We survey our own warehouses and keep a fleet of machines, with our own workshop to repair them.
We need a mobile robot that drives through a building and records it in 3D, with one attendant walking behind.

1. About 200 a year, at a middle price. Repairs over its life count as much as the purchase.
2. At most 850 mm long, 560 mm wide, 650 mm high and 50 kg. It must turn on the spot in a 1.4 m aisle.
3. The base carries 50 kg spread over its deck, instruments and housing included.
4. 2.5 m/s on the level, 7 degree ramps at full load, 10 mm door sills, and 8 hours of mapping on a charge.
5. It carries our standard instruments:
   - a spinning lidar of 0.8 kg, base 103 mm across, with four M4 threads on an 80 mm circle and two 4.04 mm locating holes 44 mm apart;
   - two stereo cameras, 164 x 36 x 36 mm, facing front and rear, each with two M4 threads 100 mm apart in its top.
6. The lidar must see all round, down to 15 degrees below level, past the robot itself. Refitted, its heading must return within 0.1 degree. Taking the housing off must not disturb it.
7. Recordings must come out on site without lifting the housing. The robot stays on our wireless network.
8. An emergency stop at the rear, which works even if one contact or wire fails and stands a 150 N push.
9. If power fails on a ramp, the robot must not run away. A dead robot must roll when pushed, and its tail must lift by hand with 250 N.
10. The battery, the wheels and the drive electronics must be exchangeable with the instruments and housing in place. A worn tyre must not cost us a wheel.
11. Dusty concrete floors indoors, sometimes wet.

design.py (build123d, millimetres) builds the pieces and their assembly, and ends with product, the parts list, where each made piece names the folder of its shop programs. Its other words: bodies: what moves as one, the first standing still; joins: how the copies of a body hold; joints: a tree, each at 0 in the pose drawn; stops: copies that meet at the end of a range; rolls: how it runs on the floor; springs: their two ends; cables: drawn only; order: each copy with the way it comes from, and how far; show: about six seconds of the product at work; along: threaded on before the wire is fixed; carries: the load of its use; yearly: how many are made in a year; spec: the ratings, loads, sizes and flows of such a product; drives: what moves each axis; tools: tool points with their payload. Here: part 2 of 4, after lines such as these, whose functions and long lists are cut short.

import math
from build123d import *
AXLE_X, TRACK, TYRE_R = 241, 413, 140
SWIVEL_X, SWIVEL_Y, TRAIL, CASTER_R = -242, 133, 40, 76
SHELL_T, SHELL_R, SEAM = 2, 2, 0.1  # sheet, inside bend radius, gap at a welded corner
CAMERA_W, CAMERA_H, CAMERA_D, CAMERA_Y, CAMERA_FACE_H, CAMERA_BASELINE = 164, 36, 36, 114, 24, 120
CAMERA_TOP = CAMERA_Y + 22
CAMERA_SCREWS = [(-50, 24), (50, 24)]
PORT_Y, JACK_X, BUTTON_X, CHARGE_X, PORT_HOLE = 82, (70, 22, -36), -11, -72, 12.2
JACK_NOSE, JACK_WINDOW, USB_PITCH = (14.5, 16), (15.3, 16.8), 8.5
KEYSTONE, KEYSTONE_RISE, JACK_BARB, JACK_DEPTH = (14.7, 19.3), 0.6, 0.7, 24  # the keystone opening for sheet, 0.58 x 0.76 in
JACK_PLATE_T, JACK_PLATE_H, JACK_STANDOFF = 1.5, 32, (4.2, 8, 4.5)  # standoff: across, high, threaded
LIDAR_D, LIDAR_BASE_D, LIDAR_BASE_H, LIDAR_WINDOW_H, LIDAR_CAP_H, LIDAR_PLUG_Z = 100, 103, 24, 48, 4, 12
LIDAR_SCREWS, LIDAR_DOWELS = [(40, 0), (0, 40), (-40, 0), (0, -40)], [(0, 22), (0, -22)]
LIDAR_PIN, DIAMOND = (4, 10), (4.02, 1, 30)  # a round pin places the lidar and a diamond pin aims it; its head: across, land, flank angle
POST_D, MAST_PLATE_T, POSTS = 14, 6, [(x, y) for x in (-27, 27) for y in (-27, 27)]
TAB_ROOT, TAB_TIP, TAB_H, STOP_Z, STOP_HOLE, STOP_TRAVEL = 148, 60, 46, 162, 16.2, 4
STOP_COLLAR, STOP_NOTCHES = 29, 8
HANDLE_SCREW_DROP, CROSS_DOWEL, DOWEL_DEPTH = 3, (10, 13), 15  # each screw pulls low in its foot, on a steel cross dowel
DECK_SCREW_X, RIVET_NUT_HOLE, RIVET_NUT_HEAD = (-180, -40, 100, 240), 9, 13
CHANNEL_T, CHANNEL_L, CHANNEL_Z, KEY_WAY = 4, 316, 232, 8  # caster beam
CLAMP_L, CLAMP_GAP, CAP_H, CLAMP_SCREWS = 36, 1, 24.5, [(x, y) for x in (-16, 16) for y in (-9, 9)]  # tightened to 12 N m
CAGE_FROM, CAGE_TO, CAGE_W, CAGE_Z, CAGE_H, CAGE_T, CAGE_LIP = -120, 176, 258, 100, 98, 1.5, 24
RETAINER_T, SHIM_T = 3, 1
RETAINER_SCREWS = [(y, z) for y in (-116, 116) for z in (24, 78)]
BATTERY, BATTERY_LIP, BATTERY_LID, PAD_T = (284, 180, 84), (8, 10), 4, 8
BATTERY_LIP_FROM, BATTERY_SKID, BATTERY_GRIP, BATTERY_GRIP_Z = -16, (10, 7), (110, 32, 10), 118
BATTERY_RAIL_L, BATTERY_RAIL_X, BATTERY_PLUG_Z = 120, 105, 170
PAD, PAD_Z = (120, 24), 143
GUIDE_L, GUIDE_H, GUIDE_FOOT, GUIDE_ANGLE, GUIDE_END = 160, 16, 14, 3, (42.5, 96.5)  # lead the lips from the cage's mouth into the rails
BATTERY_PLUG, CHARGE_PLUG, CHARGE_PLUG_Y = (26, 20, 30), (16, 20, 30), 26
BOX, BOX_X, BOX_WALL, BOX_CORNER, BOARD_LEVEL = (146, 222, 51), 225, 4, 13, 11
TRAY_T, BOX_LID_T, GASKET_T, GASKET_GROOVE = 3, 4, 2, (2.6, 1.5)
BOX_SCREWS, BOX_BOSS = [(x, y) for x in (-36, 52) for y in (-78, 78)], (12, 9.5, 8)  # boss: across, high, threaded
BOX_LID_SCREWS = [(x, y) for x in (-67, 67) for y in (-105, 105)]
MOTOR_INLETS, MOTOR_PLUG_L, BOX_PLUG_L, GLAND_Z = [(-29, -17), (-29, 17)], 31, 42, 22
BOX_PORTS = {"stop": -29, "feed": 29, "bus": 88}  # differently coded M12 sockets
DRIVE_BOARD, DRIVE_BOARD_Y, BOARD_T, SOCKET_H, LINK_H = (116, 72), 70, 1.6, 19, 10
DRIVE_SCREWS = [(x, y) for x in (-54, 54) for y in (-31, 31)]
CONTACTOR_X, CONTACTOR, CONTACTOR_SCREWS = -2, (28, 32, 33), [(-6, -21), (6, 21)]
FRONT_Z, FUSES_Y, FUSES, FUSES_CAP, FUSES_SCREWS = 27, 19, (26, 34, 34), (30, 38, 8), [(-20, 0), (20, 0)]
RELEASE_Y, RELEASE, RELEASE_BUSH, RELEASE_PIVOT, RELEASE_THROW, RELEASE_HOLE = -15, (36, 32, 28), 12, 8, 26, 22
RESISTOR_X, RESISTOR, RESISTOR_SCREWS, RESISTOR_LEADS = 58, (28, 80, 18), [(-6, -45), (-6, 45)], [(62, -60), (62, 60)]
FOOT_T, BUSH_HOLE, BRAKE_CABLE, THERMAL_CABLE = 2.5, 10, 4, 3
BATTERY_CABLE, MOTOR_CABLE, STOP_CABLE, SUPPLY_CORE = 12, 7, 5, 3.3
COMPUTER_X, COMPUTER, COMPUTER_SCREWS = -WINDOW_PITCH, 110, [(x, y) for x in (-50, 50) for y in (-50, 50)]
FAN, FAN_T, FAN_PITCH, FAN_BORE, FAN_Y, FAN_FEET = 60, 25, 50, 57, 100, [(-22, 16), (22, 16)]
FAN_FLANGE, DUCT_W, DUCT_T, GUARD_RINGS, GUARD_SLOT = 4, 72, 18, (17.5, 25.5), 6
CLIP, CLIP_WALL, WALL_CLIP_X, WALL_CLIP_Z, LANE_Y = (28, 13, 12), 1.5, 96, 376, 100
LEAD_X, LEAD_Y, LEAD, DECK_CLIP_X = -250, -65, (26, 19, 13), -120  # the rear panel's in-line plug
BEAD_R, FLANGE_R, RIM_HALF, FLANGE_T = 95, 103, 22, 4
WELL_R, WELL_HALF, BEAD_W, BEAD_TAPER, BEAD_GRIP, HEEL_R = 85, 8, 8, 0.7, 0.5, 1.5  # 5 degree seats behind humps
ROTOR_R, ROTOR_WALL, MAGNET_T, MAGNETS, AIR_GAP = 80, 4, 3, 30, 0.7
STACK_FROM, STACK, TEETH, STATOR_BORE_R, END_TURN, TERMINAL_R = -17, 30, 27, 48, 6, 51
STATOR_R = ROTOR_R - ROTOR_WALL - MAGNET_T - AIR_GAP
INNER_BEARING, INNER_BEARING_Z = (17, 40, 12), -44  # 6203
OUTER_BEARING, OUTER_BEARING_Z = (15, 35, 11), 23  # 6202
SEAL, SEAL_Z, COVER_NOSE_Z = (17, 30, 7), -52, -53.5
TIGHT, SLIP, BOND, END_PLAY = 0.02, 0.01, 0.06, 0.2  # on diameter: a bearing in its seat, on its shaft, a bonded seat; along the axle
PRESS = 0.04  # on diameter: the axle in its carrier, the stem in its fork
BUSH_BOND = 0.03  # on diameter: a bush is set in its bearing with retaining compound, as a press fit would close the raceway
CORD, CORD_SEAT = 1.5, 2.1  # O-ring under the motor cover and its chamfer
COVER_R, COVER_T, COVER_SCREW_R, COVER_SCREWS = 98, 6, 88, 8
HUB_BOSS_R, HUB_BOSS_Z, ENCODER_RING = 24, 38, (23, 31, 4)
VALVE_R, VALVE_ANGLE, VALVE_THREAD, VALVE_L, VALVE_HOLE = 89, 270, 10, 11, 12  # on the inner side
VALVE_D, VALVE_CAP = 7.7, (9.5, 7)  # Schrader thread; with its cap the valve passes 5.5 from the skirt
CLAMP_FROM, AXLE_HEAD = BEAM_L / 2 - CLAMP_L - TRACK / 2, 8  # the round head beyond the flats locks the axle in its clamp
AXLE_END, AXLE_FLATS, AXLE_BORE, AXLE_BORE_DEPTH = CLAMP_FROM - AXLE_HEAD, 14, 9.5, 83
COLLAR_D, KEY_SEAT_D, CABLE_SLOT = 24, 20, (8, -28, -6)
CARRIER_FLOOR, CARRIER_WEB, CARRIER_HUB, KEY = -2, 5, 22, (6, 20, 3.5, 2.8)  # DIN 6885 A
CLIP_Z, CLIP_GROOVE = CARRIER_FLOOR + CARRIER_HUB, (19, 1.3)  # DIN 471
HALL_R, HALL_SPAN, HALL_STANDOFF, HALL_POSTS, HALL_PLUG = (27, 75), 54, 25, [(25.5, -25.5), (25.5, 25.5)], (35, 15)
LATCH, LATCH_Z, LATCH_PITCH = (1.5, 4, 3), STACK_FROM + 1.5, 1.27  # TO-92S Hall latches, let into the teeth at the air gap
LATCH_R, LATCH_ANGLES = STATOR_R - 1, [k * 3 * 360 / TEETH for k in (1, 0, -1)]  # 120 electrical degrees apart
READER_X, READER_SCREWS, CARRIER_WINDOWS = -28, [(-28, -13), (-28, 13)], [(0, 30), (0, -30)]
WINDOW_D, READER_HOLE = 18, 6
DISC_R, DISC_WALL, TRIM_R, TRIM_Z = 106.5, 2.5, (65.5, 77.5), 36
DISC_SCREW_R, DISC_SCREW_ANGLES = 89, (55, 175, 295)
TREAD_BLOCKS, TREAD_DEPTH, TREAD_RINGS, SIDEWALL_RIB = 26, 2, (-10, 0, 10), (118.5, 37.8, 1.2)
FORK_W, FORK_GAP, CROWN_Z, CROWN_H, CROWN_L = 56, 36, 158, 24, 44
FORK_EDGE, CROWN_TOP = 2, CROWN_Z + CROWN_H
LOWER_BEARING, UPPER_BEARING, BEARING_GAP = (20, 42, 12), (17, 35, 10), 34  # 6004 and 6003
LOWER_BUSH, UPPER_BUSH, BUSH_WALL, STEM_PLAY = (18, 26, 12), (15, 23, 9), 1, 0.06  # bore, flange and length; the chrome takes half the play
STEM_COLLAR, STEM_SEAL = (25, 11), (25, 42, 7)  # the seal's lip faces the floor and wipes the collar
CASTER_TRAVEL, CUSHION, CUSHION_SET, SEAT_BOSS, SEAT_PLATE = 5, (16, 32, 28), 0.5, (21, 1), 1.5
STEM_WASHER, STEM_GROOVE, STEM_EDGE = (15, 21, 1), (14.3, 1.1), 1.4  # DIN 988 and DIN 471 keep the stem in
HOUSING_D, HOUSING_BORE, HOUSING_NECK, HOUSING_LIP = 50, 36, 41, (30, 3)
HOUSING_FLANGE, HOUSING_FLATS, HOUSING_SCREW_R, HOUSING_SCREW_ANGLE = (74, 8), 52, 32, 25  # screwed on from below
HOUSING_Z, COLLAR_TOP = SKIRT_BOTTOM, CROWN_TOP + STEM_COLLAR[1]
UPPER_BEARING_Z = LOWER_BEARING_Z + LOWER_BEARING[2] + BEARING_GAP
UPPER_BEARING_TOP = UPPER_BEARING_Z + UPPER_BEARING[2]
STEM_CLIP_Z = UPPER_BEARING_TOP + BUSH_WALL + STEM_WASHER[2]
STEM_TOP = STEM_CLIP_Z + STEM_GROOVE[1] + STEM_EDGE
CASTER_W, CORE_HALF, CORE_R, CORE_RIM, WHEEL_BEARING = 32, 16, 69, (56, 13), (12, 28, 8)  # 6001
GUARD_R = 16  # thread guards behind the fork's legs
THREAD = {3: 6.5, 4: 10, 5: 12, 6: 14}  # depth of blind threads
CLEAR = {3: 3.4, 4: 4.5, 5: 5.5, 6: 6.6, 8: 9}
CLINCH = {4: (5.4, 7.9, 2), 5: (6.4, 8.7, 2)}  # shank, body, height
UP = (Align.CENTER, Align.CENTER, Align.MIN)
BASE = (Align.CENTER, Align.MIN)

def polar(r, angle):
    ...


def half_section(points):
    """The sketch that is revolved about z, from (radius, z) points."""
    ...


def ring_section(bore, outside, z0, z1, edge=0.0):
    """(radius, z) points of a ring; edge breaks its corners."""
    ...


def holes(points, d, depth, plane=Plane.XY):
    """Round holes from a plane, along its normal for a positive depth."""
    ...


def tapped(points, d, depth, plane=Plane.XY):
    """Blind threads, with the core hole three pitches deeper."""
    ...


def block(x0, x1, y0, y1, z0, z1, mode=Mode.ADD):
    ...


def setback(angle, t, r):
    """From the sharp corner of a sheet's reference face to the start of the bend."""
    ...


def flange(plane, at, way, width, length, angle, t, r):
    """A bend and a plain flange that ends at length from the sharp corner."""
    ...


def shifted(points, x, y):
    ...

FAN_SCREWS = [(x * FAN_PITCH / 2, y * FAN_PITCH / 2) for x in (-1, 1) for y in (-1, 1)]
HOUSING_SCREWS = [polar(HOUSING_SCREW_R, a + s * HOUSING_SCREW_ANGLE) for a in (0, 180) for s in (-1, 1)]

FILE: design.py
def make_retainer():
    with BuildPart() as plate:
        with BuildSketch():
            RectangleRounded(CAGE_W - 2, CAGE_H, 3, align=BASE)
            with Locations((-92, CAGE_H / 2 + 6), (92, CAGE_H / 2 + 6)):
                RectangleRounded(20, 56, 5, mode=Mode.SUBTRACT)  # finger holes
            with Locations((BATTERY_PLUG[0] / 2 + 3, BATTERY_PLUG_Z - CAGE_Z)):  # for both plugs
                RectangleRounded(CHARGE_PLUG_Y + (BATTERY_PLUG[0] + CHARGE_PLUG[0]) / 2 + 6, BATTERY_PLUG[1] + 6, 3, align=(Align.MAX, Align.CENTER), mode=Mode.SUBTRACT)
            with Locations((0, BATTERY_GRIP_Z - CAGE_Z)):  # for the battery's grip
                RectangleRounded(BATTERY_GRIP[0] + 4, BATTERY_GRIP[2] + 4, 3, mode=Mode.SUBTRACT)
        extrude(amount=RETAINER_T)
        holes(RETAINER_SCREWS, CLEAR[5], RETAINER_T)
    return plate.part


def make_battery_rail():
    back = setback(90, CAGE_T, CAGE_T)
    with BuildPart() as rail:
        with BuildSketch():
            with Locations((0, -20)):
                Rectangle(BATTERY_RAIL_L, 20 - back, align=BASE)
        extrude(amount=CAGE_T)
        high = BATTERY_LIP[1] + 0.5
        web = flange(Plane.XY, (0, 0), 90, BATTERY_RAIL_L, high - CAGE_T, 90, CAGE_T, CAGE_T)
        flange(web, (0, high), 90, BATTERY_RAIL_L, BATTERY_LIP[0], -90, CAGE_T, CAGE_T)
    return rail.part


def make_battery_guide():
    back = setback(90, CAGE_T, CAGE_T)
    with BuildPart() as guide:
        with BuildSketch():
            with Locations((0, back)):
                Rectangle(GUIDE_L, GUIDE_FOOT - back, align=BASE)
        extrude(amount=CAGE_T)
        flange(Plane.XY, (0, 0), 270, GUIDE_L, GUIDE_H, 90, CAGE_T, CAGE_T)
    return guide.part


def make_battery_pad():
    with BuildPart() as pad:
        with BuildSketch():
            RectangleRounded(*PAD, 5)
        extrude(amount=PAD_T)
    return pad.part


# ================================================================ base controller
def box_room(grow=0.0):
    """The plan of the room in the box, or an outline that lies grow outside it."""
    x, y = BOX[0] / 2, BOX[1] / 2
    with BuildSketch() as room:
        Rectangle(2 * (x - BOX_WALL + grow), 2 * (y - BOX_WALL + grow))
        with Locations(*[(i * x, j * y) for i in (-1, 1) for j in (-1, 1)]):
            RectangleRounded(2 * (BOX_CORNER - grow), 2 * (BOX_CORNER - grow), 7 - grow, mode=Mode.SUBTRACT)
    return room.sketch


BOARD_TAPS = [p for y in (-DRIVE_BOARD_Y, DRIVE_BOARD_Y) for p in shifted(DRIVE_SCREWS, 0, y)]
CONTACTOR_TAPS, RESISTOR_TAPS = shifted(CONTACTOR_SCREWS, CONTACTOR_X, 0), shifted(RESISTOR_SCREWS, RESISTOR_X, 0)
FUSES_TAPS, FRONT_WALL = shifted(FUSES_SCREWS, FUSES_Y, FRONT_Z), Plane.YZ.offset(BOX[0] / 2)
WALL_TAPS = [(0, 20)] + [(y, 16) for y in BOX_PORTS.values()]


def box_plan():
    with BuildSketch() as plan:
        RectangleRounded(*BOX[:2], 6)
    return plan.sketch


def make_controller_box():
    with BuildPart() as box:
        extrude(box_plan(), amount=BOX[2])
        extrude(Plane.XY.offset(BOX_WALL) * box_room(), amount=BOX[2], mode=Mode.SUBTRACT)
        with Locations(*BOARD_TAPS):
            Cylinder(3.5, BOARD_LEVEL, align=UP)
        with Locations(*BOX_SCREWS):
            Cylinder(BOX_BOSS[0] / 2, BOX_BOSS[1], align=UP)
        holes(BOX_LID_SCREWS, 4, -THREAD[4], Plane.XY.offset(BOX[2]))
        holes(BOX_SCREWS, 5, BOX_BOSS[2])
        holes(BOARD_TAPS, 3, -THREAD[3], Plane.XY.offset(BOARD_LEVEL))
        holes(CONTACTOR_TAPS + RESISTOR_TAPS, 3, BOX_WALL)
        holes(RESISTOR_LEADS, BUSH_HOLE, BOX_WALL)
        holes(FUSES_TAPS, 3, -BOX_WALL, FRONT_WALL)
        holes([(RELEASE_Y, FRONT_Z)], PORT_HOLE, -BOX_WALL, FRONT_WALL)
        with BuildSketch(FRONT_WALL):
            with Locations((FUSES_Y, FRONT_Z)):
                RectangleRounded(FUSES[0] + 0.5, FUSES[1] + 0.5, 3)
        extrude(amount=-BOX_WALL, mode=Mode.SUBTRACT)
        holes(MOTOR_INLETS, 16, BOX_WALL)
        for y, d in WALL_TAPS:
            holes([(y, GLAND_Z)], d, BOX_WALL, Plane.YZ.offset(-BOX[0] / 2))
    return box.part


def seal_track(wide):
    with BuildSketch() as track:
        add(box_room((BOX_WALL + wide) / 2))
        add(box_room((BOX_WALL - wide) / 2), mode=Mode.SUBTRACT)
    return track.sketch


def make_controller_lid():
    with BuildPart() as lid:
        extrude(box_plan(), amount=BOX_LID_T)
        extrude(seal_track(GASKET_GROOVE[0]), amount=GASKET_GROOVE[1], mode=Mode.SUBTRACT)
        with Locations(*[(x, y, BOX_LID_T) for x, y in BOX_LID_SCREWS]):
            CounterSinkHole(CLEAR[4] / 2, 4.5, counter_sink_angle=90)
    return lid.part


def make_controller_gasket():
    with BuildPart() as gasket:
        extrude(seal_track(1.6), amount=GASKET_T)
    return gasket.part


# ================================================================ drive wheel
RIM_FACE, RING_FROM, RING_TO = RIM_HALF + FLANGE_T, STACK_FROM, STACK_FROM + STACK + 1
OUTER_SEAT_R, INNER_SEAT_R = (OUTER_BEARING[1] - TIGHT) / 2, (INNER_BEARING[1] - TIGHT) / 2
OUTER_SEAT_END, COVER_FLOOR = OUTER_BEARING_Z + OUTER_BEARING[2], INNER_BEARING_Z + INNER_BEARING[2]
RIM_BORE = [(ROTOR_R + CORD_SEAT, -RIM_FACE), (ROTOR_R, CORD_SEAT - RIM_FACE), (ROTOR_R, RING_TO), (ROTOR_R - 2.5, RING_TO), (ROTOR_R - 2.5, RIM_HALF - 2), (ROTOR_R - 4.5, RIM_HALF),
            (ENCODER_RING[1] + 0.05, RIM_HALF), (ENCODER_RING[1] + 0.05, OUTER_BEARING_Z), (OUTER_SEAT_R + 0.5, OUTER_BEARING_Z), (OUTER_SEAT_R, OUTER_BEARING_Z + 0.5),
            (OUTER_SEAT_R, OUTER_SEAT_END), (15, OUTER_SEAT_END), (15, OUTER_SEAT_END + 1)]
RIM_BACK = [(HUB_BOSS_R - 1, HUB_BOSS_Z), (HUB_BOSS_R, HUB_BOSS_Z - 1), (HUB_BOSS_R, HUB_BOSS_Z - 5), (46, RIM_FACE), (FLANGE_R - 1, RIM_FACE), (FLANGE_R, RIM_FACE - 1)]
RIM_EDGE = [(FLANGE_R - 1, -RIM_FACE), (FLANGE_R, 1 - RIM_FACE)]
TOE_Z = RIM_HALF - BEAD_W
RIM_BED = [(FLANGE_R, RIM_HALF + 1), (FLANGE_R - 1, RIM_HALF), (BEAD_R, RIM_HALF), (BEAD_R - BEAD_TAPER, TOE_Z), (BEAD_R, TOE_Z - 2), (BEAD_R, WELL_HALF + 2.5),
           (BEAD_R - 2.5, WELL_HALF), (WELL_R, WELL_HALF)]  # flange, bead seat, hump and well
RIM_CHANNEL = [(r, -z) for r, z in RIM_BED] + RIM_BED[::-1]
MOTOR_SCREWS = [polar(COVER_SCREW_R, 360 * (k + 0.5) / COVER_SCREWS) for k in range(COVER_SCREWS)]
JACKING_HOLES = [polar(COVER_SCREW_R, a) for a in (0, 180)]  # two of the cover's screws, run in here, draw it off
DISC_SCREWS = [polar(DISC_SCREW_R, a) for a in DISC_SCREW_ANGLES]
VALVE_AT = polar(VALVE_R, VALVE_ANGLE)


def make_rim():  # in one piece: the tyre is levered over a flange, and the motor stays shut
    with BuildPart() as rim:
        with BuildSketch(Plane.XZ) as section:
            Polygon(*RIM_BORE, (0, OUTER_SEAT_END + 1), (0, HUB_BOSS_Z), *RIM_BACK, *RIM_CHANNEL[::-1], *RIM_EDGE[::-1], align=None)
            fillet([v for v in section.vertices() if (round(v.X, 3), round(abs(v.Y), 3)) in ((BEAD_R, RIM_HALF), (WELL_R, WELL_HALF))], HEEL_R)
        revolve(axis=Axis.Z)
        tapped(MOTOR_SCREWS, 5, THREAD[5], Plane.XY.offset(-RIM_FACE))
        tapped(DISC_SCREWS, 3, -THREAD[3], Plane.XY.offset(RIM_FACE))
        holes([VALVE_AT], 6, VALVE_THREAD + 2, Plane.XY.offset(-RIM_FACE))
        holes([VALVE_AT], 5, RIM_FACE - WELL_HALF + 2, Plane.XY.offset(-RIM_FACE))  # the air's way into the well
    return rim.part


SPIGOT_R, SPIGOT_END, COVER_FACE_Z = ROTOR_R - 0.02, RING_FROM - 0.3, -RIM_FACE - COVER_T
COVER_BORE = [(SPIGOT_R - 3, SPIGOT_END), (SPIGOT_R - 3, COVER_FLOOR + 2), (SPIGOT_R - 5, COVER_FLOOR), (INNER_SEAT_R + 0.5, COVER_FLOOR), (INNER_SEAT_R, COVER_FLOOR - 0.5),
              (INNER_SEAT_R, INNER_BEARING_Z), (SEAL[1] / 2 + 0.5, INNER_BEARING_Z), (SEAL[1] / 2, INNER_BEARING_Z - 0.5), (SEAL[1] / 2, SEAL_Z), (11, SEAL_Z), (11, COVER_NOSE_Z)]
COVER_BACK = [(20, COVER_NOSE_Z), (26, INNER_BEARING_Z - 3), (26, INNER_BEARING_Z + 2), (40, COVER_FLOOR - 4), (SPIGOT_R - 3, COVER_FLOOR - 4),
              (SPIGOT_R + 1, COVER_FACE_Z), (COVER_R - 1, COVER_FACE_Z), (COVER_R, COVER_FACE_Z + 1)]
COVER_JOINT = [(SPIGOT_R - 0.5, SPIGOT_END), (SPIGOT_R, SPIGOT_END - 0.5), (SPIGOT_R, -RIM_FACE), (COVER_R - 0.5, -RIM_FACE), (COVER_R, -RIM_FACE - 0.5)]


def make_motor_cover():
    with BuildPart() as cover:
        revolve(half_section(COVER_BORE + COVER_BACK + COVER_JOINT[::-1]), Axis.Z)
        for points, d in ((MOTOR_SCREWS, CLEAR[5]), (JACKING_HOLES, 5), ([VALVE_AT], VALVE_HOLE)):
            holes(points, d, COVER_T, Plane.XY.offset(COVER_FACE_Z))
    return cover.part


ROTOR_RING = ring_section(2 * (ROTOR_R - ROTOR_WALL), 2 * ROTOR_R - BOND, RING_FROM, RING_TO, 0.5)  # bonded, as the warm rim would let go of a press fit


def make_rotor_ring():
    with BuildPart() as ring:
        revolve(half_section(ROTOR_RING), Axis.Z)
    return ring.part


WEB_TOP, CARRIER_END, CARRIER_R = CARRIER_FLOOR + CARRIER_WEB, STACK_FROM - 2, STATOR_BORE_R + 0.04  # the stator's seat is knurled
CARRIER_BORE = [(44.5, CARRIER_END), (44, CARRIER_END + 0.5), (44, CARRIER_FLOOR - 1), (43, CARRIER_FLOOR), (KEY_SEAT_D / 2 + 0.5, CARRIER_FLOOR),
                (KEY_SEAT_D / 2, CARRIER_FLOOR + 0.5), (KEY_SEAT_D / 2, CLIP_Z)]
CARRIER_BACK = [(16.5, CLIP_Z), (17, CLIP_Z - 0.5), (17, WEB_TOP + 1), (18, WEB_TOP), (CARRIER_R - 1, WEB_TOP), (CARRIER_R, WEB_TOP - 1), (CARRIER_R, STACK_FROM),
                (STATOR_BORE_R + 2, STACK_FROM), (STATOR_BORE_R + 2, CARRIER_END)]


def make_stator_carrier():
    with BuildPart() as carrier:
        revolve(half_section(CARRIER_BORE + CARRIER_BACK), Axis.Z)
        block(0, KEY_SEAT_D / 2 + KEY[3], -KEY[0] / 2, KEY[0] / 2, CARRIER_FLOOR, CLIP_Z, Mode.SUBTRACT)
        web = Plane.XY.offset(CARRIER_FLOOR)
        holes(HALL_POSTS + READER_SCREWS, 3, CARRIER_WEB, web)
        holes(CARRIER_WINDOWS, WINDOW_D, CARRIER_WEB, web)
        holes([(READER_X, 0)], READER_HOLE, CARRIER_WEB, web)
    return carrier.part


STUB_R, SEAT_R, TIP_R = (INNER_BEARING[0] - SLIP) / 2, (KEY_SEAT_D + PRESS) / 2, (OUTER_BEARING[0] - SLIP) / 2
COLLAR_Z = COVER_FLOOR + END_PLAY
AXLE_STUB = [(STUB_R - 1, AXLE_END), (STUB_R, AXLE_END + 2), (STUB_R, COLLAR_Z), (COLLAR_D / 2 - 0.5, COLLAR_Z), (COLLAR_D / 2, COLLAR_Z + 0.5)]
AXLE_NOSE = [(TIP_R - 0.5, OUTER_SEAT_END), (TIP_R, OUTER_SEAT_END - 0.5), (TIP_R, OUTER_BEARING_Z), (SEAT_R - 0.3, OUTER_BEARING_Z), (SEAT_R, OUTER_BEARING_Z - 0.8),
             (SEAT_R, CARRIER_FLOOR), (COLLAR_D / 2 - 0.5, CARRIER_FLOOR), (COLLAR_D / 2, CARRIER_FLOOR - 0.5)]
KEY_Z, KEY_FLOOR = CARRIER_FLOOR + CARRIER_HUB / 2, KEY_SEAT_D / 2 - KEY[2]
FLAT_L, FLAT_CUTTER, CABLE_SLOT_FLOOR = CLAMP_L, 8, -3


def make_axle():
    with BuildPart() as axle:
        floor = AXLE_END + AXLE_BORE_DEPTH
        bore = [(0, floor + 0.3 * AXLE_BORE), (AXLE_BORE / 2, floor), (AXLE_BORE / 2, AXLE_END)]
        revolve(half_section(bore + AXLE_STUB + AXLE_NOSE[::-1] + [(0, OUTER_SEAT_END)]), Axis.Z)
        revolve(half_section(ring_section(CLIP_GROOVE[0], COLLAR_D, CLIP_Z, CLIP_Z + CLIP_GROOVE[1])), Axis.Z, mode=Mode.SUBTRACT)
        with BuildSketch(Plane.YZ):  # flats, which run out in the cutter's radius
            with Locations(*[(s * (AXLE_FLATS + FLAT_CUTTER) / 2, CLAMP_FROM + FLAT_L / 2) for s in (-1, 1)]):
                SlotCenterToCenter(FLAT_L, FLAT_CUTTER, rotation=90)
        extrude(amount=COLLAR_D, both=True, mode=Mode.SUBTRACT)
        with BuildSketch(Plane.YZ.offset(KEY_FLOOR)):
            with Locations((0, KEY_Z)):
                SlotOverall(KEY[1], KEY[0], rotation=90)
        with BuildSketch(Plane.YZ.offset(CABLE_SLOT_FLOOR)):  # the cable leaves the bore here
            with Locations((0, sum(CABLE_SLOT[1:]) / 2)):
                SlotOverall(CABLE_SLOT[2] - CABLE_SLOT[1], CABLE_SLOT[0], rotation=90)
        extrude(amount=COLLAR_D, mode=Mode.SUBTRACT)
    return axle.part


def make_axle_bung():  # seals the bore round the cable
    with BuildPart() as bung:
        revolve(half_section([(MOTOR_CABLE / 2, -2), (6, -2), (6, 0), (5, 0), (5, 10), (4.5, 12), (MOTOR_CABLE / 2, 12)]), Axis.Z)
    return bung.part


def make_hall_board():
    with BuildPart() as card:
        with BuildSketch():
            with BuildLine():
                inner, outer = (CenterArc((0, 0), r, -HALL_SPAN, 2 * HALL_SPAN) for r in HALL_R)
                Line(inner @ 0, outer @ 0)
                Line(inner @ 1, outer @ 1)
            make_face()
        extrude(amount=BOARD_T, dir=(0, 0, 1))
        holes(HALL_POSTS, 3.2, BOARD_T)
        with Locations(*[Rot(0, 0, a) * Pos(LATCH_R, k * LATCH_PITCH, 0) for a in LATCH_ANGLES for k in (-1, 0, 1)]):
            Cylinder(0.35, BOARD_T, align=UP, mode=Mode.SUBTRACT)
    return card.part


DISC_EDGE_Z, DISC_TOP, DISC_CROWN, DISC_SEAT, PRY_Z = 30.5, 40.5, 43, 2.5, 36.5


def disc_outside():
    inner, outer = TRIM_R
    Spline((0, DISC_CROWN), (inner - 1, DISC_TOP + 0.5), tangents=[(1, 0), (16, -1)])
    Polyline((inner - 1, DISC_TOP + 0.5), (inner - 0.2, DISC_TOP - 0.5), (inner, TRIM_Z), (outer, TRIM_Z), (outer + 0.2, DISC_TOP - 0.5), (outer + 1.5, DISC_TOP))
    Spline((outer + 1.5, DISC_TOP), (DISC_R - 2, 34.5), tangents=[(8, -1), (3, -1)])
    RadiusArc((DISC_R - 2, 34.5), (DISC_R, DISC_EDGE_Z), 4.5)


def disc_inside():  # with a pilot ring that sits on the hub
    (inner, outer), w, pilot = TRIM_R, DISC_WALL, HUB_BOSS_R + 0.15
    Polyline((0, DISC_CROWN - w), (pilot, DISC_CROWN - w - 0.3), (pilot + 0.15, HUB_BOSS_Z - 3), (pilot + 1.45, HUB_BOSS_Z - 3), (pilot + 1.6, DISC_CROWN - w - 0.3),
             (inner - w, DISC_TOP + 0.5 - w), (inner - w + 0.5, TRIM_Z - w), (outer + w - 0.5, TRIM_Z - w), (outer + w, DISC_TOP - w))
    Spline((outer + w, DISC_TOP - w), (DISC_R - w - 1, 32.3), tangents=[(8, -1), (3, -1)])
    Line((DISC_R - w - 1, 32.3), (DISC_R - w, DISC_EDGE_Z))


def disc_section():
    with BuildSketch(Plane.XZ) as section:
        with BuildLine():
            disc_outside()
            disc_inside()
            Line((DISC_R - DISC_WALL, DISC_EDGE_Z), (DISC_R, DISC_EDGE_Z))
            Line((0, DISC_CROWN - DISC_WALL), (0, DISC_CROWN))
        make_face()
    return section.sketch

def disc_bosses():  # they end half way through the sloping wall
    with BuildPart() as bosses:
        with Locations(*[(x, y, RIM_FACE) for x, y in DISC_SCREWS]):
            Cone(4.6, 5, 14, align=UP)
        revolve(half_section([(80, 0), (100, 0), (100, 35.2), (80, 39.4)]), Axis.Z, mode=Mode.INTERSECT)
    return bosses.part


def disc_screw_holes(mode):
    with Locations(*[(x, y, RIM_FACE) for x, y in DISC_SCREWS]):
        Cylinder(CLEAR[3] / 2, DISC_SEAT, align=UP, mode=mode)
    with Locations(*[(x, y, RIM_FACE + DISC_SEAT) for x, y in DISC_SCREWS]):
        Cone(3, 3.2, 14, align=UP, mode=mode)
    with Locations(*[Rot(0, 0, a) * Pos(DISC_SCREW_R + 3, 0, PRY_Z) for a in DISC_SCREW_ANGLES]):  # a notch to prise each cap out
        Box(3, 3, 5, align=UP, mode=mode)


def make_wheel_cover():
    with BuildPart() as cover:
        revolve(disc_section(), Axis.Z)
        add(disc_bosses())
        disc_screw_holes(Mode.SUBTRACT)
    return cover.part


def make_screw_cap():
    with BuildPart() as cap:
        revolve(half_section([(2.2, 4), (3.05, 4), (3.15, 9.8), (0, 9.8), (0, 8.8), (2.2, 8.8)]), Axis.Z)
    return cap.part


def make_trim_ring():
    inner, outer = TRIM_R[0] + 0.25, TRIM_R[1] - 0.25
    with BuildPart() as ring:
        revolve(half_section([(inner, 0), (outer, 0), (outer - 0.1, 3.5), (outer - 1, 3.5), (inner + 4, 1.5), (inner + 1, 3), (inner + 0.1, 3)]), Axis.Z)
    return ring.part


def make_tyre():
    def carcass(sink):
        """The tyre's outside, or a surface that lies sink under its tread."""
        with BuildLine() as line:
            ThreePointArc((128 - sink, -34.5), (TYRE_R - sink, 0), (128 - sink, 34.5))
        return line.edge()

    heel, (rib_r, rib_z, rib) = BEAD_R - BEAD_GRIP, SIDEWALL_RIB
    with BuildPart() as tyre:
        with BuildSketch(Plane.XZ):
            with BuildLine():
                add(carcass(0))
                ThreePointArc((135, 0), (132, 18), (124, 31))
                ThreePointArc((135, 0), (132, -18), (124, -31))
                for s in (-1, 1):
                    ThreePointArc((128, s * 34.5), (120, s * 38), (112, s * 35))
                    Polyline((112, s * 35), (106, s * 27.5), (FLANGE_R + 0.5, s * RIM_HALF), (heel + HEEL_R, s * RIM_HALF), (heel, s * (RIM_HALF - HEEL_R)),
                             (heel - BEAD_TAPER, s * TOE_Z), (105, s * 15), (115, s * 31))
                    ThreePointArc((115, s * 31), (119.5, s * 33), (124, s * 31))
            make_face()
            with Locations((rib_r, -rib_z), (rib_r, rib_z)):  # a rib round each sidewall
                Circle(rib)
        revolve(axis=Axis.Z)
    with BuildPart() as groove:
        for s, lead in ((1, 0), (-1, 180 / TREAD_BLOCKS)):  # swept grooves, half a block apart on the two shoulders
            with BuildSketch(Plane(Rot(0, 0, lead) * Plane.YZ.offset(112).location)):
                with BuildLine() as sweep_line:
                    ThreePointArc((-30, s * 4), (4, s * 18), (20, s * 39))
                SlotArc(sweep_line.edge(), 2)
            extrude(amount=32)
        with BuildSketch(Plane.XZ):
            with BuildLine():
                arc = add(carcass(TREAD_DEPTH)).edge()
                Polyline(arc @ 0, (rib_r + 3, -37), (rib_r + 3, -41), (0, -41), (0, 41), (rib_r + 3, 41), (rib_r + 3, 37), arc @ 1)
            make_face()
        revolve(axis=Axis.Z, mode=Mode.SUBTRACT)
    with BuildPart() as treaded:
        add(tyre.part)
        with PolarLocations(0, TREAD_BLOCKS):
            add(groove.part, mode=Mode.SUBTRACT)
        for z in TREAD_RINGS:  # grooves round the crown
            floor = TYRE_R - TREAD_DEPTH - abs(z) / 10
            revolve(half_section(ring_section(2 * floor, 2 * TYRE_R + 2, z - 1, z + 1)), Axis.Z, mode=Mode.SUBTRACT)
    return treaded.part


def make_stator():
    with BuildPart() as stator:
        with BuildSketch(Plane.XY.offset(STACK_FROM)):
            Circle(STATOR_R)
            Circle(STATOR_R - 2.5, mode=Mode.SUBTRACT)
            with PolarLocations(STATOR_R, TEETH, start_angle=180 / TEETH):
                Rectangle(8, 2.2, mode=Mode.SUBTRACT)  # slot openings
            with PolarLocations(61, TEETH):
                Rectangle(19, 7)
            Circle(STATOR_BORE_R + 6)
            Circle(STATOR_BORE_R, mode=Mode.SUBTRACT)
        extrude(amount=STACK)
        revolve(half_section(ring_section(2 * TERMINAL_R, 2 * (STATOR_BORE_R + 6), STACK_FROM - END_TURN - 0.5, STACK_FROM)), Axis.Z)  # collar with the phase terminals
        with Locations(*[Rot(0, 0, a) * Pos(LATCH_R - LATCH[0] / 2, 0, STACK_FROM) for a in LATCH_ANGLES]):  # notches for the Hall latches
            Box(2 * LATCH[0], LATCH[1] + 0.2, LATCH_Z + LATCH[2] - STACK_FROM, align=(Align.MIN, Align.CENTER, Align.MIN), mode=Mode.SUBTRACT)
    return stator.part


def make_winding():
    with BuildPart() as coil:
        with BuildSketch(Plane.YZ.offset(55)):
            with Locations((0, STACK_FROM + STACK / 2)):
                RectangleRounded(12.4, STACK + 2 * END_TURN, 5)
                Rectangle(7, STACK, mode=Mode.SUBTRACT)
        extrude(amount=14)
    with BuildPart() as winding:
        with PolarLocations(0, TEETH):
            add(coil.part)
        revolve(half_section(ring_section(104, 112, STACK_FROM + STACK + 2.5, STACK_FROM + STACK + END_TURN - 0.5)), Axis.Z)  # star point
    return winding.part


def make_magnet_ring():  # the motor's rotor; its 30 arc magnets and their spacing comb are one piece
    bore, outside = 2 * (STATOR_R + AIR_GAP), 2 * (ROTOR_R - ROTOR_WALL) - BOND
    with BuildPart() as magnets:
        revolve(half_section(ring_section(bore, outside, STACK_FROM, RING_TO)), Axis.Z)
        with Locations((0, 0, STACK_FROM)):
            with PolarLocations((bore + outside) / 4, MAGNETS):
                Box(2 * MAGNET_T, 1.2, STACK, align=UP, mode=Mode.SUBTRACT)
    return magnets.part


def make_hall_latch():
    with BuildPart() as latch:
        Box(*LATCH, align=UP)
        with GridLocations(0, LATCH_PITCH, 1, 3):
            Box(0.4, 0.4, 14, align=(Align.CENTER, Align.CENTER, Align.MAX))
    return latch.part


def make_encoder_reader():
    with BuildPart() as reader:
        block(READER_X - 7, READER_X + 7, -8, 8, 0, OUTER_BEARING_Z - ENCODER_RING[2] - WEB_TOP - 0.6)
        block(READER_X - 5, READER_X + 5, -17, 17, 0, 3)
        holes(READER_SCREWS, CLEAR[3], 3)
    return reader.part


def make_valve():  # a short Schrader stem, for a screw-on hose
    r = VALVE_D / 2
    with BuildPart() as valve:
        revolve(half_section([(0, -VALVE_THREAD), (3, -VALVE_THREAD), (3, 0), (4.5, 0), (4.5, 1), (r, 1), (r, VALVE_L), (0, VALVE_L)]), Axis.Z)
        hexagon(8, 1, 3)
        holes([(0, 0)], 2.5, VALVE_THREAD + VALVE_L, Plane.XY.offset(-VALVE_THREAD))
    return valve.part


def make_valve_cap():
    d, long = VALVE_CAP
    with BuildPart() as cap:
        revolve(half_section([(0, 0), (VALVE_D / 2, 0), (VALVE_D / 2, 1 - long), (d / 2, 1 - long), (d / 2, 0.5), (d / 2 - 0.5, 1), (0, 1)]), Axis.Z)
    return cap.part


# ================================================================ caster
FORK_SIDE = [(-CROWN_L / 2, CROWN_TOP), (-CROWN_L / 2, CROWN_Z), (TRAIL - 6, CASTER_R - 12), (TRAIL + 16, CASTER_R - 12), (CROWN_L / 2, CROWN_TOP)]

STEM_HOLE, AXLE_HOLE, AXLE_SINK, FORK_PLAY = 20, 8.2, 18, 0.1  # the screw draws the legs in by their play


def fork_casting():
    with BuildPart() as fork:
        with BuildSketch(Plane.XZ) as side:
            Polygon(*FORK_SIDE, align=None)
            fillet(side.vertices().group_by(Axis.Y)[0], 10)
        extrude(amount=FORK_W / 2, both=True)
        fillet([edge for edge in fork.edges() if abs(edge.center().Y) > FORK_W / 2 - 0.1], FORK_EDGE)
        with BuildSketch(Plane.YZ):
            RectangleRounded(FORK_GAP, CROWN_Z, 2, align=BASE)
        extrude(amount=2 * TRAIL, both=True, mode=Mode.SUBTRACT)
    return fork.part


def make_fork():
    with BuildPart() as fork:
        add(fork_casting())
        holes([(0, 0)], STEM_HOLE, CROWN_H, Plane.XY.offset(CROWN_Z))
        holes([(TRAIL, CASTER_R)], 8, FORK_W, Plane.XZ.offset(-FORK_W / 2))  # tapped in the left leg
        with Locations(Pos(TRAIL, -FORK_W / 2, CASTER_R) * Rot(90, 0, 0)):
            CounterSinkHole(AXLE_HOLE / 2, AXLE_SINK / 2, depth=FORK_W / 2, counter_sink_angle=90)
    return fork.part


SEAT_L = SEAT_BOSS[1] + SEAT_PLATE
STEM_SHOULDER = UPPER_BEARING_Z - 2 * SEAT_L - CUSHION[2] + CUSHION_SET
UPPER_R, LOWER_R, COLLAR_R, PRESS_R = (UPPER_BUSH[0] - STEM_PLAY) / 2, (LOWER_BUSH[0] - STEM_PLAY) / 2, STEM_COLLAR[0] / 2, (STEM_HOLE + PRESS) / 2
STEM_UPPER = [(UPPER_R - 0.3, STEM_TOP), (UPPER_R, STEM_TOP - 0.3), (UPPER_R, STEM_SHOULDER), (LOWER_R - 0.3, STEM_SHOULDER), (LOWER_R, STEM_SHOULDER - 0.8),
              (LOWER_R, COLLAR_TOP), (COLLAR_R - 0.4, COLLAR_TOP), (COLLAR_R, COLLAR_TOP - 0.8)]
STEM_LOWER = [(PRESS_R - 0.5, CROWN_Z), (PRESS_R, CROWN_Z + 2), (PRESS_R, CROWN_TOP), (COLLAR_R, CROWN_TOP)]


def make_stem():  # pressed into the fork from above, up to its collar; hardened, ground and hard-chromed where it slides
    with BuildPart() as stem:
        revolve(half_section([(0, STEM_TOP)] + STEM_UPPER + STEM_LOWER[::-1] + [(0, CROWN_Z)]), Axis.Z)
        revolve(half_section(ring_section(STEM_GROOVE[0], STEM_COLLAR[0], STEM_CLIP_Z, STEM_CLIP_Z + STEM_GROOVE[1])), Axis.Z, mode=Mode.SUBTRACT)
    return stem.part


LOWER_SEAT_R, UPPER_SEAT_R, HOUSING_TOP = (LOWER_BEARING[1] - TIGHT) / 2, (UPPER_BEARING[1] - TIGHT) / 2, UPPER_BEARING_TOP + HOUSING_LIP[1]
HOUSING_INSIDE = [(LOWER_SEAT_R + 0.5, HOUSING_Z), (LOWER_SEAT_R, HOUSING_Z + 1), (LOWER_SEAT_R, UPPER_BEARING_Z - BEARING_GAP),
                  (HOUSING_BORE / 2, UPPER_BEARING_Z - BEARING_GAP), (HOUSING_BORE / 2, UPPER_BEARING_Z - 1.5), (UPPER_SEAT_R, UPPER_BEARING_Z), (UPPER_SEAT_R, UPPER_BEARING_TOP),
                  (HOUSING_LIP[0] / 2, UPPER_BEARING_TOP), (HOUSING_LIP[0] / 2, HOUSING_TOP)]
FLANGE_FROM = CHANNEL_Z - HOUSING_FLANGE[1]
HOUSING_BODY = [(HOUSING_D / 2 - 0.5, HOUSING_Z), (HOUSING_D / 2, HOUSING_Z + 0.5), (HOUSING_D / 2, FLANGE_FROM - 1), (HOUSING_D / 2 + 1, FLANGE_FROM), (HOUSING_FLANGE[0] / 2, FLANGE_FROM)]
HOUSING_HEAD = [(HOUSING_NECK / 2 - 1, HOUSING_TOP), (HOUSING_NECK / 2, HOUSING_TOP - 1), (HOUSING_NECK / 2, CHANNEL_Z), (HOUSING_FLANGE[0] / 2, CHANNEL_Z)]


def make_swivel_housing():
    with BuildPart() as housing:
        revolve(half_section(HOUSING_INSIDE + HOUSING_HEAD + HOUSING_BODY[::-1]), Axis.Z)
        Box(2 * HOUSING_FLANGE[0], HOUSING_FLATS, HOUSING_TOP, align=UP, mode=Mode.INTERSECT)  # flats clear the skirt
        holes(HOUSING_SCREWS, CLEAR[5], HOUSING_FLANGE[1], Plane.XY.offset(FLANGE_FROM))
    return housing.part


def ring(bore, outside, length, edge=0.0):
    with BuildPart() as sleeve:
        revolve(half_section(ring_section(bore, outside, 0, length, edge)), Axis.Z)
    return sleeve.part


SEAT_BORE = UPPER_BUSH[0] + 0.5
SEAT_SKIN = [(SEAT_BOSS[0] / 2, 0), (SEAT_BOSS[0] / 2, SEAT_BOSS[1]), (CUSHION[1] / 2, SEAT_BOSS[1]), (CUSHION[1] / 2, SEAT_L)]


def make_swivel_spacer():  # a seat for each end of the cushion
    with BuildPart() as seat:
        revolve(half_section([(SEAT_BORE / 2, 0), *SEAT_SKIN, (SEAT_BORE / 2, SEAT_L)]), Axis.Z)
    return seat.part


def make_wheel_spacer():  # the wheel's spanner bush and its two thread guards, pressed together, are drawn as one
    end, seat, inner = FORK_GAP / 2 - FORK_PLAY, WHEEL_BEARING[0] / 2, CORE_HALF - WHEEL_BEARING[2]
    half = [(seat + 2, inner), (seat, inner), (seat, CORE_HALF), (seat + 2, CORE_HALF), (seat + 2, CORE_HALF + 0.4), (GUARD_R, CORE_HALF + 0.4), (GUARD_R, end - 0.5),
            (seat + 2.5, end - 0.5), (seat + 2, end), (AXLE_HOLE / 2 + 0.5, end), (AXLE_HOLE / 2, end - 0.5)]
    with BuildPart() as bush:
        revolve(half_section(half + [(r, -z) for r, z in half[::-1]]), Axis.Z)
    return bush.part


def make_caster_core():
    seat, inner = WHEEL_BEARING[1] / 2, CORE_HALF - WHEEL_BEARING[2]
    half = [(seat - 2, inner), (seat, inner), (seat, CORE_HALF), (CORE_RIM[0] - 7, CORE_HALF), (CORE_RIM[0] - 2, CORE_HALF - 2), CORE_RIM, (CORE_R, CORE_RIM[1])]
    with BuildPart() as core:
        revolve(half_section(half + [(r, -z) for r, z in half[::-1]]), Axis.Z)
    return core.part


def make_caster_tread():
    side = CASTER_W / 2
    with BuildPart() as tread:
        with BuildSketch(Plane.XZ) as section:
            with BuildLine():
                ThreePointArc((CASTER_R - 2, -side), (CASTER_R, 0), (CASTER_R - 2, side))
                Polyline((CASTER_R - 2, side), (CORE_RIM[0] + 2.2, side), (CORE_RIM[0] + 2, CORE_RIM[1]), (CORE_R, CORE_RIM[1]), (CORE_R, -CORE_RIM[1]),
                         (CORE_RIM[0] + 2, -CORE_RIM[1]), (CORE_RIM[0] + 2.2, -side), (CASTER_R - 2, -side))
            make_face()
            fillet(section.vertices().group_by(Axis.X)[-1], 3)
        revolve(axis=Axis.Z)
    return tread.part


# ================================================================ standard parts
KEY_AF = {3: 2.5, 4: 3, 5: 4, 6: 5, 8: 6}


def hex_socket(af, top, depth):
    with BuildSketch(Plane.XY.offset(top)) as key:
        RegularPolygon(af / 2, 6, major_radius=False)
    extrude(key.sketch, amount=-depth, mode=Mode.SUBTRACT)


def hexagon(af, z, high):
    with BuildSketch(Plane.XY.offset(z)) as flats:
        RegularPolygon(af / 2, 6, major_radius=False)
    extrude(flats.sketch, amount=high)


def shank(d, length):
    return [(0, -length), (0.4 * d, -length), (d / 2, 0.1 * d - length)]


def cap_screw(d, length):  # ISO 4762
    head = {3: 5.5, 4: 7, 5: 8.5, 6: 10, 8: 13}[d] / 2
    with BuildPart() as screw:
        revolve(half_section(shank(d, length) + [(d / 2, 0), (head, 0), (head, 0.9 * d), (head - 0.1 * d, d), (0, d)]), Axis.Z)
        hex_socket(KEY_AF[d], d, d / 2)
    return screw.part


def button_screw(d, length):  # ISO 7380
    head, af = {3: (2.85, 2), 4: (3.8, 2.5), 5: (4.75, 3), 6: (5.25, 4)}[d]
    with BuildPart() as screw:
        with BuildSketch(Plane.XZ):
            with BuildLine():
                Polyline((0.65 * af, 0.55 * d), (0, 0.55 * d), *shank(d, length), (d / 2, 0), (head, 0), (head, 0.08 * d))
                RadiusArc((head, 0.08 * d), (0.65 * af, 0.55 * d), -1.2 * head)
            make_face()
        revolve(axis=Axis.Z)
        hex_socket(af, 0.55 * d, 0.35 * d)
    return screw.part


def sunk_screw(d, length):  # ISO 10642
    with BuildPart() as screw:
        revolve(half_section(shank(d, length) + [(d / 2, -0.62 * d), (1.12 * d, 0), (0, 0)]), Axis.Z)
        hex_socket({4: 2.5, 5: 3, 8: 5}[d], 0, 0.4 * d)
    return screw.part


def make_deck_screw():  # ISO 7380-2, M6 x 20
    with BuildPart() as screw:
        add(button_screw(6, 20))
        Cylinder(6.8, 1.2, align=UP)
    return screw.part


def make_thumb_screw():  # M3 x 6, knurled
    with BuildPart() as screw:
        revolve(half_section(shank(3, 6) + [(1.5, 0), (3, 0), (3, 6), (4, 7), (4, 16), (0, 16)]), Axis.Z)
    return screw.part


def nut(d, af, high, collar=0.0):
    with BuildPart() as body:
        hexagon(af, 0, high)
        if collar:
            Cylinder(af / 2 - 0.5, high + collar, align=UP)
        holes([(0, 0)], d, high + collar)
    return body.part


def make_flange_nut():  # DIN 6923, M4
    with BuildPart() as body:
        Cylinder(5, 1, align=UP)
        hexagon(7, 1, 3.5)
        holes([(0, 0)], 4, 4.5)
    return body.part


def clinch_nut(d):
    neck, body, high = CLINCH[d]
    with BuildPart() as insert:
        revolve(half_section([(d / 2, -0.9), (neck / 2, -0.9), (neck / 2, 0), (body / 2, 0), (body / 2, high), (d / 2, high)]), Axis.Z)
    return insert.part


def make_rivet_nut():  # M6 with a flat head; the collar that folds behind the wall is left off
    body, head = RIVET_NUT_HOLE / 2, RIVET_NUT_HEAD / 2
    with BuildPart() as insert:
        revolve(half_section([(3, -14), (body - 0.4, -14), (body, -13.6), (body, 0), (head, 0), (head, 1.5), (3.6, 1.5), (3.6, -7.5), (3, -7.5)]), Axis.Z)
    return insert.part


def make_o_ring():
    with BuildPart() as o_ring:
        Torus(ROTOR_R + CORD / 2, CORD / 2)
    return o_ring.part


def make_cable_clip():
    wide, high, long = CLIP
    with BuildPart() as clip:
        with BuildSketch(Plane.XZ):
            RectangleRounded(wide + 2 * CLIP_WALL, high + 2 * CLIP_WALL, 1, align=BASE)
            with Locations((0, CLIP_WALL)):
                RectangleRounded(wide, high, 1, align=BASE, mode=Mode.SUBTRACT)
            with Locations((wide / 2 - 3, high)):
                Rectangle(1, 3 * CLIP_WALL, align=BASE, mode=Mode.SUBTRACT)  # the gate
        extrude(amount=long / 2, both=True)
    return clip.part


def make_cross_dowel():  # M6, 10 x 13, slotted
    d, long = CROSS_DOWEL
    with BuildPart() as dowel:
        Cylinder(d / 2, long, align=(Align.CENTER, Align.CENTER, Align.MAX))
        chamfer(dowel.edges().filter_by(GeomType.CIRCLE), 0.5)
        holes([(0, -long / 2)], 6, d, Plane.YZ.offset(-d / 2))
        block(-d, d, -0.75, 0.75, -1.5, 0, Mode.SUBTRACT)
    return dowel.part


def make_diamond_pin():  # its two lands bear along x, across the line of the pins, and leave their pitch free
    (d, long), (head, land, flank) = LIDAR_PIN, DIAMOND
    slope = math.tan(math.radians(flank))
    waist = (land + slope * math.sqrt(head ** 2 - land ** 2)) / 2
    with BuildPart() as pin:
        revolve(half_section([(0, 0), (d / 2 - 0.3, 0), (d / 2, 1), (d / 2, MAST_PLATE_T), (head / 2, MAST_PLATE_T), (head / 2, long - 1), (head / 2 - 0.5, long), (0, long)]), Axis.Z)
        with BuildSketch(Plane.XY.offset(MAST_PLATE_T)):
            Circle(d)
            Polygon((waist / slope, 0), (0, waist), (-waist / slope, 0), (0, -waist), align=None, mode=Mode.SUBTRACT)
        extrude(amount=long - MAST_PLATE_T, mode=Mode.SUBTRACT)
    return pin.part


def make_weld_stud():  # ISO 13918 PT, M4 x 10
    with BuildPart() as stud:
        revolve(half_section([(0, 0), (2.75, 0), (2.75, 0.8), (2, 0.8), (2, 10), (0, 10)]), Axis.Z)
    return stud.part


def standoff(length):  # M3, male and female
    with BuildPart() as post:
        hexagon(5.5, 0, length)
        with Locations((0, 0, -6)):
            Cylinder(1.5, 6, align=UP)
        holes([(0, 0)], 3, -7, Plane.XY.offset(length))
    return post.part


def make_jack_standoff():  # M3, self-clinching and blind: its head lies flush under the panel's paint
    d, high, threaded = JACK_STANDOFF
    with BuildPart() as post:
        Cylinder(d / 2, high, align=UP)
        holes([(0, 0)], 3, -threaded, Plane.XY.offset(high))
    return post.part


def flanged_bush(bore, rim, length):
    """The flange's back seats at z = 0, and the bush goes down from there."""
    a, b, w = bore / 2, (bore - BUSH_BOND) / 2 + BUSH_WALL, BUSH_WALL
    with BuildPart() as bush:
        revolve(half_section([(a, w - length), (b - 0.2, w - length), (b, w + 0.6 - length), (b, 0), (rim / 2, 0), (rim / 2, w), (a + 0.6, w), (a, w - 0.6)]), Axis.Z)
    return bush.part


def bearing_rings(bore, outside, width):
    land = round(bore + 0.32 * (outside - bore), 1)
    return ring(bore, land, width), ring(land + 0.5, outside, width, 0.3)


def shaft_seal(d, outside, w):
    with BuildPart() as seal:
        revolve(half_section([(d / 2 + 1, 0), (outside / 2, 0), (outside / 2, w - 0.6), (outside / 2 - 0.4, w), (outside / 2 - 1.6, w), (outside / 2 - 1.6, 1.6),
                              (d / 2 + 2.2, 1.6), (d / 2 + 2.2, w - 1), (d / 2 + 0.8, w - 1), (d / 2, w - 2.2), (d / 2 + 1, 2)]), Axis.Z)
    return seal.part


def circlip(groove, thick, band, lug, eye):  # DIN 471
    inner = groove / 2
    with BuildPart() as clip:
        with BuildSketch():
            with Locations((0, 0.2 * band)):
                Circle(inner + 0.8 * band)
            with Locations((0, lug / 2 - inner - 0.8)):
                Rectangle(5.8 * eye, lug + 0.5, align=(Align.CENTER, Align.MAX))
            Circle(inner, mode=Mode.SUBTRACT)
            Rectangle(1.8 * eye, 20, align=(Align.CENTER, Align.MAX), mode=Mode.SUBTRACT)
        extrude(amount=thick)
        holes([(s * 1.9 * eye, -inner - 0.7 * eye) for s in (-1, 1)], eye, thick)
    return clip.part


def make_key():
    with BuildPart() as key:
        with BuildSketch():
            SlotOverall(KEY[1], KEY[0])
        extrude(amount=KEY[0])
    return key.part


def gland(d, *leads):
    """leads: (x, y, d) of each cable in its seal."""
    af, long = {20: (24, 28), 32: (36, 30)}[d]
    with BuildPart() as body:
        revolve(half_section([(0, -8), (d / 2, -8), (d / 2, 7), (af / 2, 7), (af / 2, long - 5), (d / 2 - 0.4, long), (0, long)]), Axis.Z)
        hexagon(af, 0, 3.5)
        hexagon(af - 0.5, 7, long - 14)
        for x, y, lead in leads:
            holes([(x, y)], lead + 0.4, long + 8, Plane.XY.offset(-8))
    return body.part


def panel_socket(d):
    """Screws into an M16 hole, and takes a plug's ring on its thread d."""
    with BuildPart() as inlet:
        revolve(half_section([(0, -8), (8, -8), (8, 0), (d / 2, 0), (d / 2, 11), (0, 11)]), Axis.Z)
        hexagon(19, 0, 3)
    return inlet.part


def cable_plug(d, length):
    """The motor's is 16.5 over its ring, so the cover's bearing and seal slide off over it."""
    r = d / 2
    with BuildPart() as plug:
        revolve(half_section([(0, 12), (r, 12), (r, 4), (r + 1.25, 4), (r + 1.25, 16), (r + 0.5, 16), (r + 0.5, length - 4), (r - 2.5, length), (0, length)]), Axis.Z)
    return plug.part


def make_lead_socket():
    with BuildPart() as socket:
        Box(*LEAD, align=(Align.MIN, Align.CENTER, Align.MIN))
        block(0, 10, -5, 5, 2, LEAD[2] - 2, Mode.SUBTRACT)
    return socket.part


def make_lead_plug():
    with BuildPart() as plug:
        block(-LEAD[0], 0, -LEAD[1] / 2, LEAD[1] / 2, 1, LEAD[2] - 1)
        block(0, 9.5, -5.02, 5.02, 1.98, LEAD[2] - 1.98)
    return plug.part


def grommet(hole, bore, panel):
    a, b, lip, bead = bore / 2, hole / 2, hole / 2 + 2, hole / 2 + 1
    with BuildPart() as body:
        revolve(half_section([(a, -2.5), (b - 0.5, -2.5), (bead, 0), (b, 0), (b, panel), (lip, panel), (lip - 0.7, panel + 1.5), (a, panel + 1.5)]), Axis.Z)
    return body.part


def plain_box(length, width, high):
    with BuildPart() as body:
        Box(length, width, high, align=UP)
    return body.part


# ================================================================ bought units
def make_lidar_base():
    with BuildPart() as base:
        Cylinder(LIDAR_BASE_D / 2, LIDAR_BASE_H, align=UP)
        chamfer(base.edges().filter_by(GeomType.CIRCLE).sort_by(Axis.Z)[-1], 1.2)
        for middle in (90, 270):  # cooling ribs
            with Locations((0, 0, 0)):
                with PolarLocations(LIDAR_BASE_D / 2, 14, middle - 42, 84, endpoint=True):
                    Box(5, 3, 15, align=UP, mode=Mode.SUBTRACT)
        holes([(0, 0)], 12.1, -10, Plane.XY.offset(LIDAR_BASE_H))
        holes(LIDAR_SCREWS, 4, 8)
        holes(LIDAR_DOWELS, 4.04, 6)
        holes([(0, LIDAR_PLUG_Z)], 10, 10, Plane.YZ.offset(-LIDAR_BASE_D / 2))
    return base.part


def make_lidar_window():
    return ring(LIDAR_D - 4, LIDAR_D, LIDAR_WINDOW_H)


def make_lidar_cap():
    with BuildPart() as cap:
        Cylinder(LIDAR_D / 2, LIDAR_CAP_H, align=UP)
        fillet(cap.edges().sort_by(Axis.Z)[-1], 2)
    return cap.part


def make_lidar_rotor():
    with BuildPart() as rotor:
        revolve(half_section([(0, -10), (6, -10), (6, 1), (44, 1), (44, 5), (0, 5)]), Axis.Z)
        block(-30, 30, -28, 28, 5, LIDAR_WINDOW_H - 3)
        holes([(-13, 25), (13, 25)], 22, 3, Plane.YZ.offset(27))
    return rotor.part


PLUG_L = 34


def make_lidar_plug():
    with BuildPart() as plug:
        revolve(half_section([(0, -8), (5, -8), (5, 0), (5.5, 0), (5.5, 17), (0, 17)]), Axis.Z)
    return plug.part


def make_lidar_boot():
    ribs = [p for z in range(21, 32, 4) for p in ((5, z), (4, z), (4, z + 1.5), (5, z + 1.5))]
    with BuildPart() as boot:
        revolve(half_section([(0, 17), (5, 17), *ribs, (3.6, PLUG_L), (0, PLUG_L)]), Axis.Z)
    return boot.part


def make_camera():
    low = CAMERA_TOP - CAMERA_H
    with BuildPart() as camera:
        block(-CAMERA_W / 2, CAMERA_W / 2, low, CAMERA_TOP, SHELL_T, SHELL_T + CAMERA_D)
        chamfer(camera.edges().filter_by(Axis.X).group_by(Axis.Y)[-1].sort_by(Axis.Z)[0], 2.5)
        with BuildSketch():
            with Locations((0, CAMERA_Y)):
                RectangleRounded(CAMERA_W - 4, CAMERA_FACE_H, 3)
        extrude(amount=SHELL_T)
        holes([(-CAMERA_BASELINE / 2, CAMERA_Y), (CAMERA_BASELINE / 2, CAMERA_Y)], 13, 0.6)
        holes(CAMERA_SCREWS, 4, 8, Plane.XZ.offset(-CAMERA_TOP))
    return camera.part


def jack(mouths):
    """A keystone socket with its face at z = 0. Behind the nose, a hook below and a spring latch above grip the sheet."""
    (w, h), front = JACK_NOSE, JACK_STANDOFF[1]
    low, high = KEYSTONE_RISE - KEYSTONE[1] / 2 + 0.05, KEYSTONE_RISE + KEYSTONE[1] / 2 - 0.05
    grip, back = front - 0.1, front + JACK_PLATE_T
    with BuildPart() as body:
        block(-w / 2, w / 2, -h / 2, h / 2, 0, back)
        block(-w / 2 - 1, w / 2 + 1, low - 1.5, h / 2, back, JACK_DEPTH)
        with BuildSketch(Plane.YZ):
            Polygon((-h / 2, back), (low, back), (low, grip), (low - JACK_BARB, grip), (-h / 2, grip - 3), align=None)
            Polygon((h / 2, 2.5), (high + JACK_BARB, grip), (high, grip), (high, back + 5), (high - 1, back + 5), (high - 1, grip), (h / 2, 4.5), align=None)
        extrude(amount=5, both=True)
        for wide, tall, y in mouths:
            block(-wide / 2, wide / 2, y - tall / 2, y + tall / 2, 0, 12, Mode.SUBTRACT)
    return body.part


def make_power_button():
    with BuildPart() as button:
        revolve(half_section([(0, -1.2), (4.4, -1.2), (4.4, -0.6), (5, -0.6), (5, -1.5), (6.2, -1.5), (7, 0), (6, 0), (6, 22), (0, 22)]), Axis.Z)
    return button.part


def make_charge_socket():
    with BuildPart() as socket:
        revolve(half_section([(0, 6), (4.4, 6), (4.4, -1.5), (7, -1.5), (7, 0), (6, 0), (6, 16), (0, 16)]), Axis.Z)
        with PolarLocations(2.4, 4, 45):
            Cylinder(0.5, 6, align=UP)
    return socket.part


def make_stop_body():
    with BuildPart() as body:
        r = STOP_COLLAR / 2
        revolve(half_section([(0, -30), (7.8, -30), (7.8, -10), (8, -10), (8, 0), (r, 0), (r, 5), (r - 1, 6), (5.1, 6), (5.1, -6 - STOP_TRAVEL), (0, -6 - STOP_TRAVEL)]), Axis.Z)
        with PolarLocations(r + 0.5, STOP_NOTCHES, 180 / STOP_NOTCHES):
            Cylinder(2, 6, align=UP, mode=Mode.SUBTRACT)
    return body.part


def make_stop_head():
    with BuildPart() as head:
        with BuildSketch(Plane.XZ):
            with BuildLine():
                Polyline((0, 20), (0, -6), (5, -6), (5, 6 + STOP_TRAVEL), (15, 6 + STOP_TRAVEL), (15, 16))
                RadiusArc((15, 16), (0, 20), -32)
            make_face()
        revolve(axis=Axis.Z)
    return head.part


def make_fan_frame():
    with BuildPart() as frame:
        with BuildSketch():
            RectangleRounded(FAN, FAN, 4)
            Circle(FAN_BORE / 2, mode=Mode.SUBTRACT)
        extrude(amount=FAN_T)
        revolve(half_section(ring_section(FAN - 0.5, 2 * FAN, FAN_FLANGE, FAN_T - FAN_FLANGE)), Axis.Z, mode=Mode.SUBTRACT)  # open corners
        with BuildSketch():
            Circle(15)
            with PolarLocations(21.5, 4, 45):
                Rectangle(16, 3)
        extrude(amount=3)
        Cylinder(4, 18, align=UP)
        holes(FAN_SCREWS, 4.3, FAN_T)
    return frame.part


def make_fan_rotor():
    with BuildPart() as rotor:
        revolve(half_section([(0, 18), (4.1, 18), (4.1, 4), (15.5, 4), (15.5, 23), (0, 23)]), Axis.Z)
        with Locations((0, 0, 13.5)):
            with PolarLocations(20, 7):
                Box(12, 1.2, 19, rotation=(42, 0, 0))
    return rotor.part


PORT_H = 14


def make_carrier_board():
    half = COMPUTER / 2
    with BuildPart() as card:
        Box(COMPUTER, COMPUTER, BOARD_T, align=UP)
        for x in (-half, half - 12):  # rows of sockets
            block(x, x + 12, -44, 44, BOARD_T, BOARD_T + PORT_H)
        holes(COMPUTER_SCREWS, 3.2, BOARD_T)
    return card.part


def make_compute_module():  # with its heat sink
    with BuildPart() as module:
        block(-42, 42, -45, 45, 0, 22)
        with Locations((0, -COMPUTER_SCREWS[-1][1], 0), (0, COMPUTER_SCREWS[-1][1], 0)):
            Box(COMPUTER, 10, 2, align=UP)
        holes(COMPUTER_SCREWS, CLEAR[3], 2)
        with Locations((0, 0, 22)):
            with GridLocations(5.5, 0, 16, 1):
                Box(1.5, 88, 48, align=UP)
    return module.part
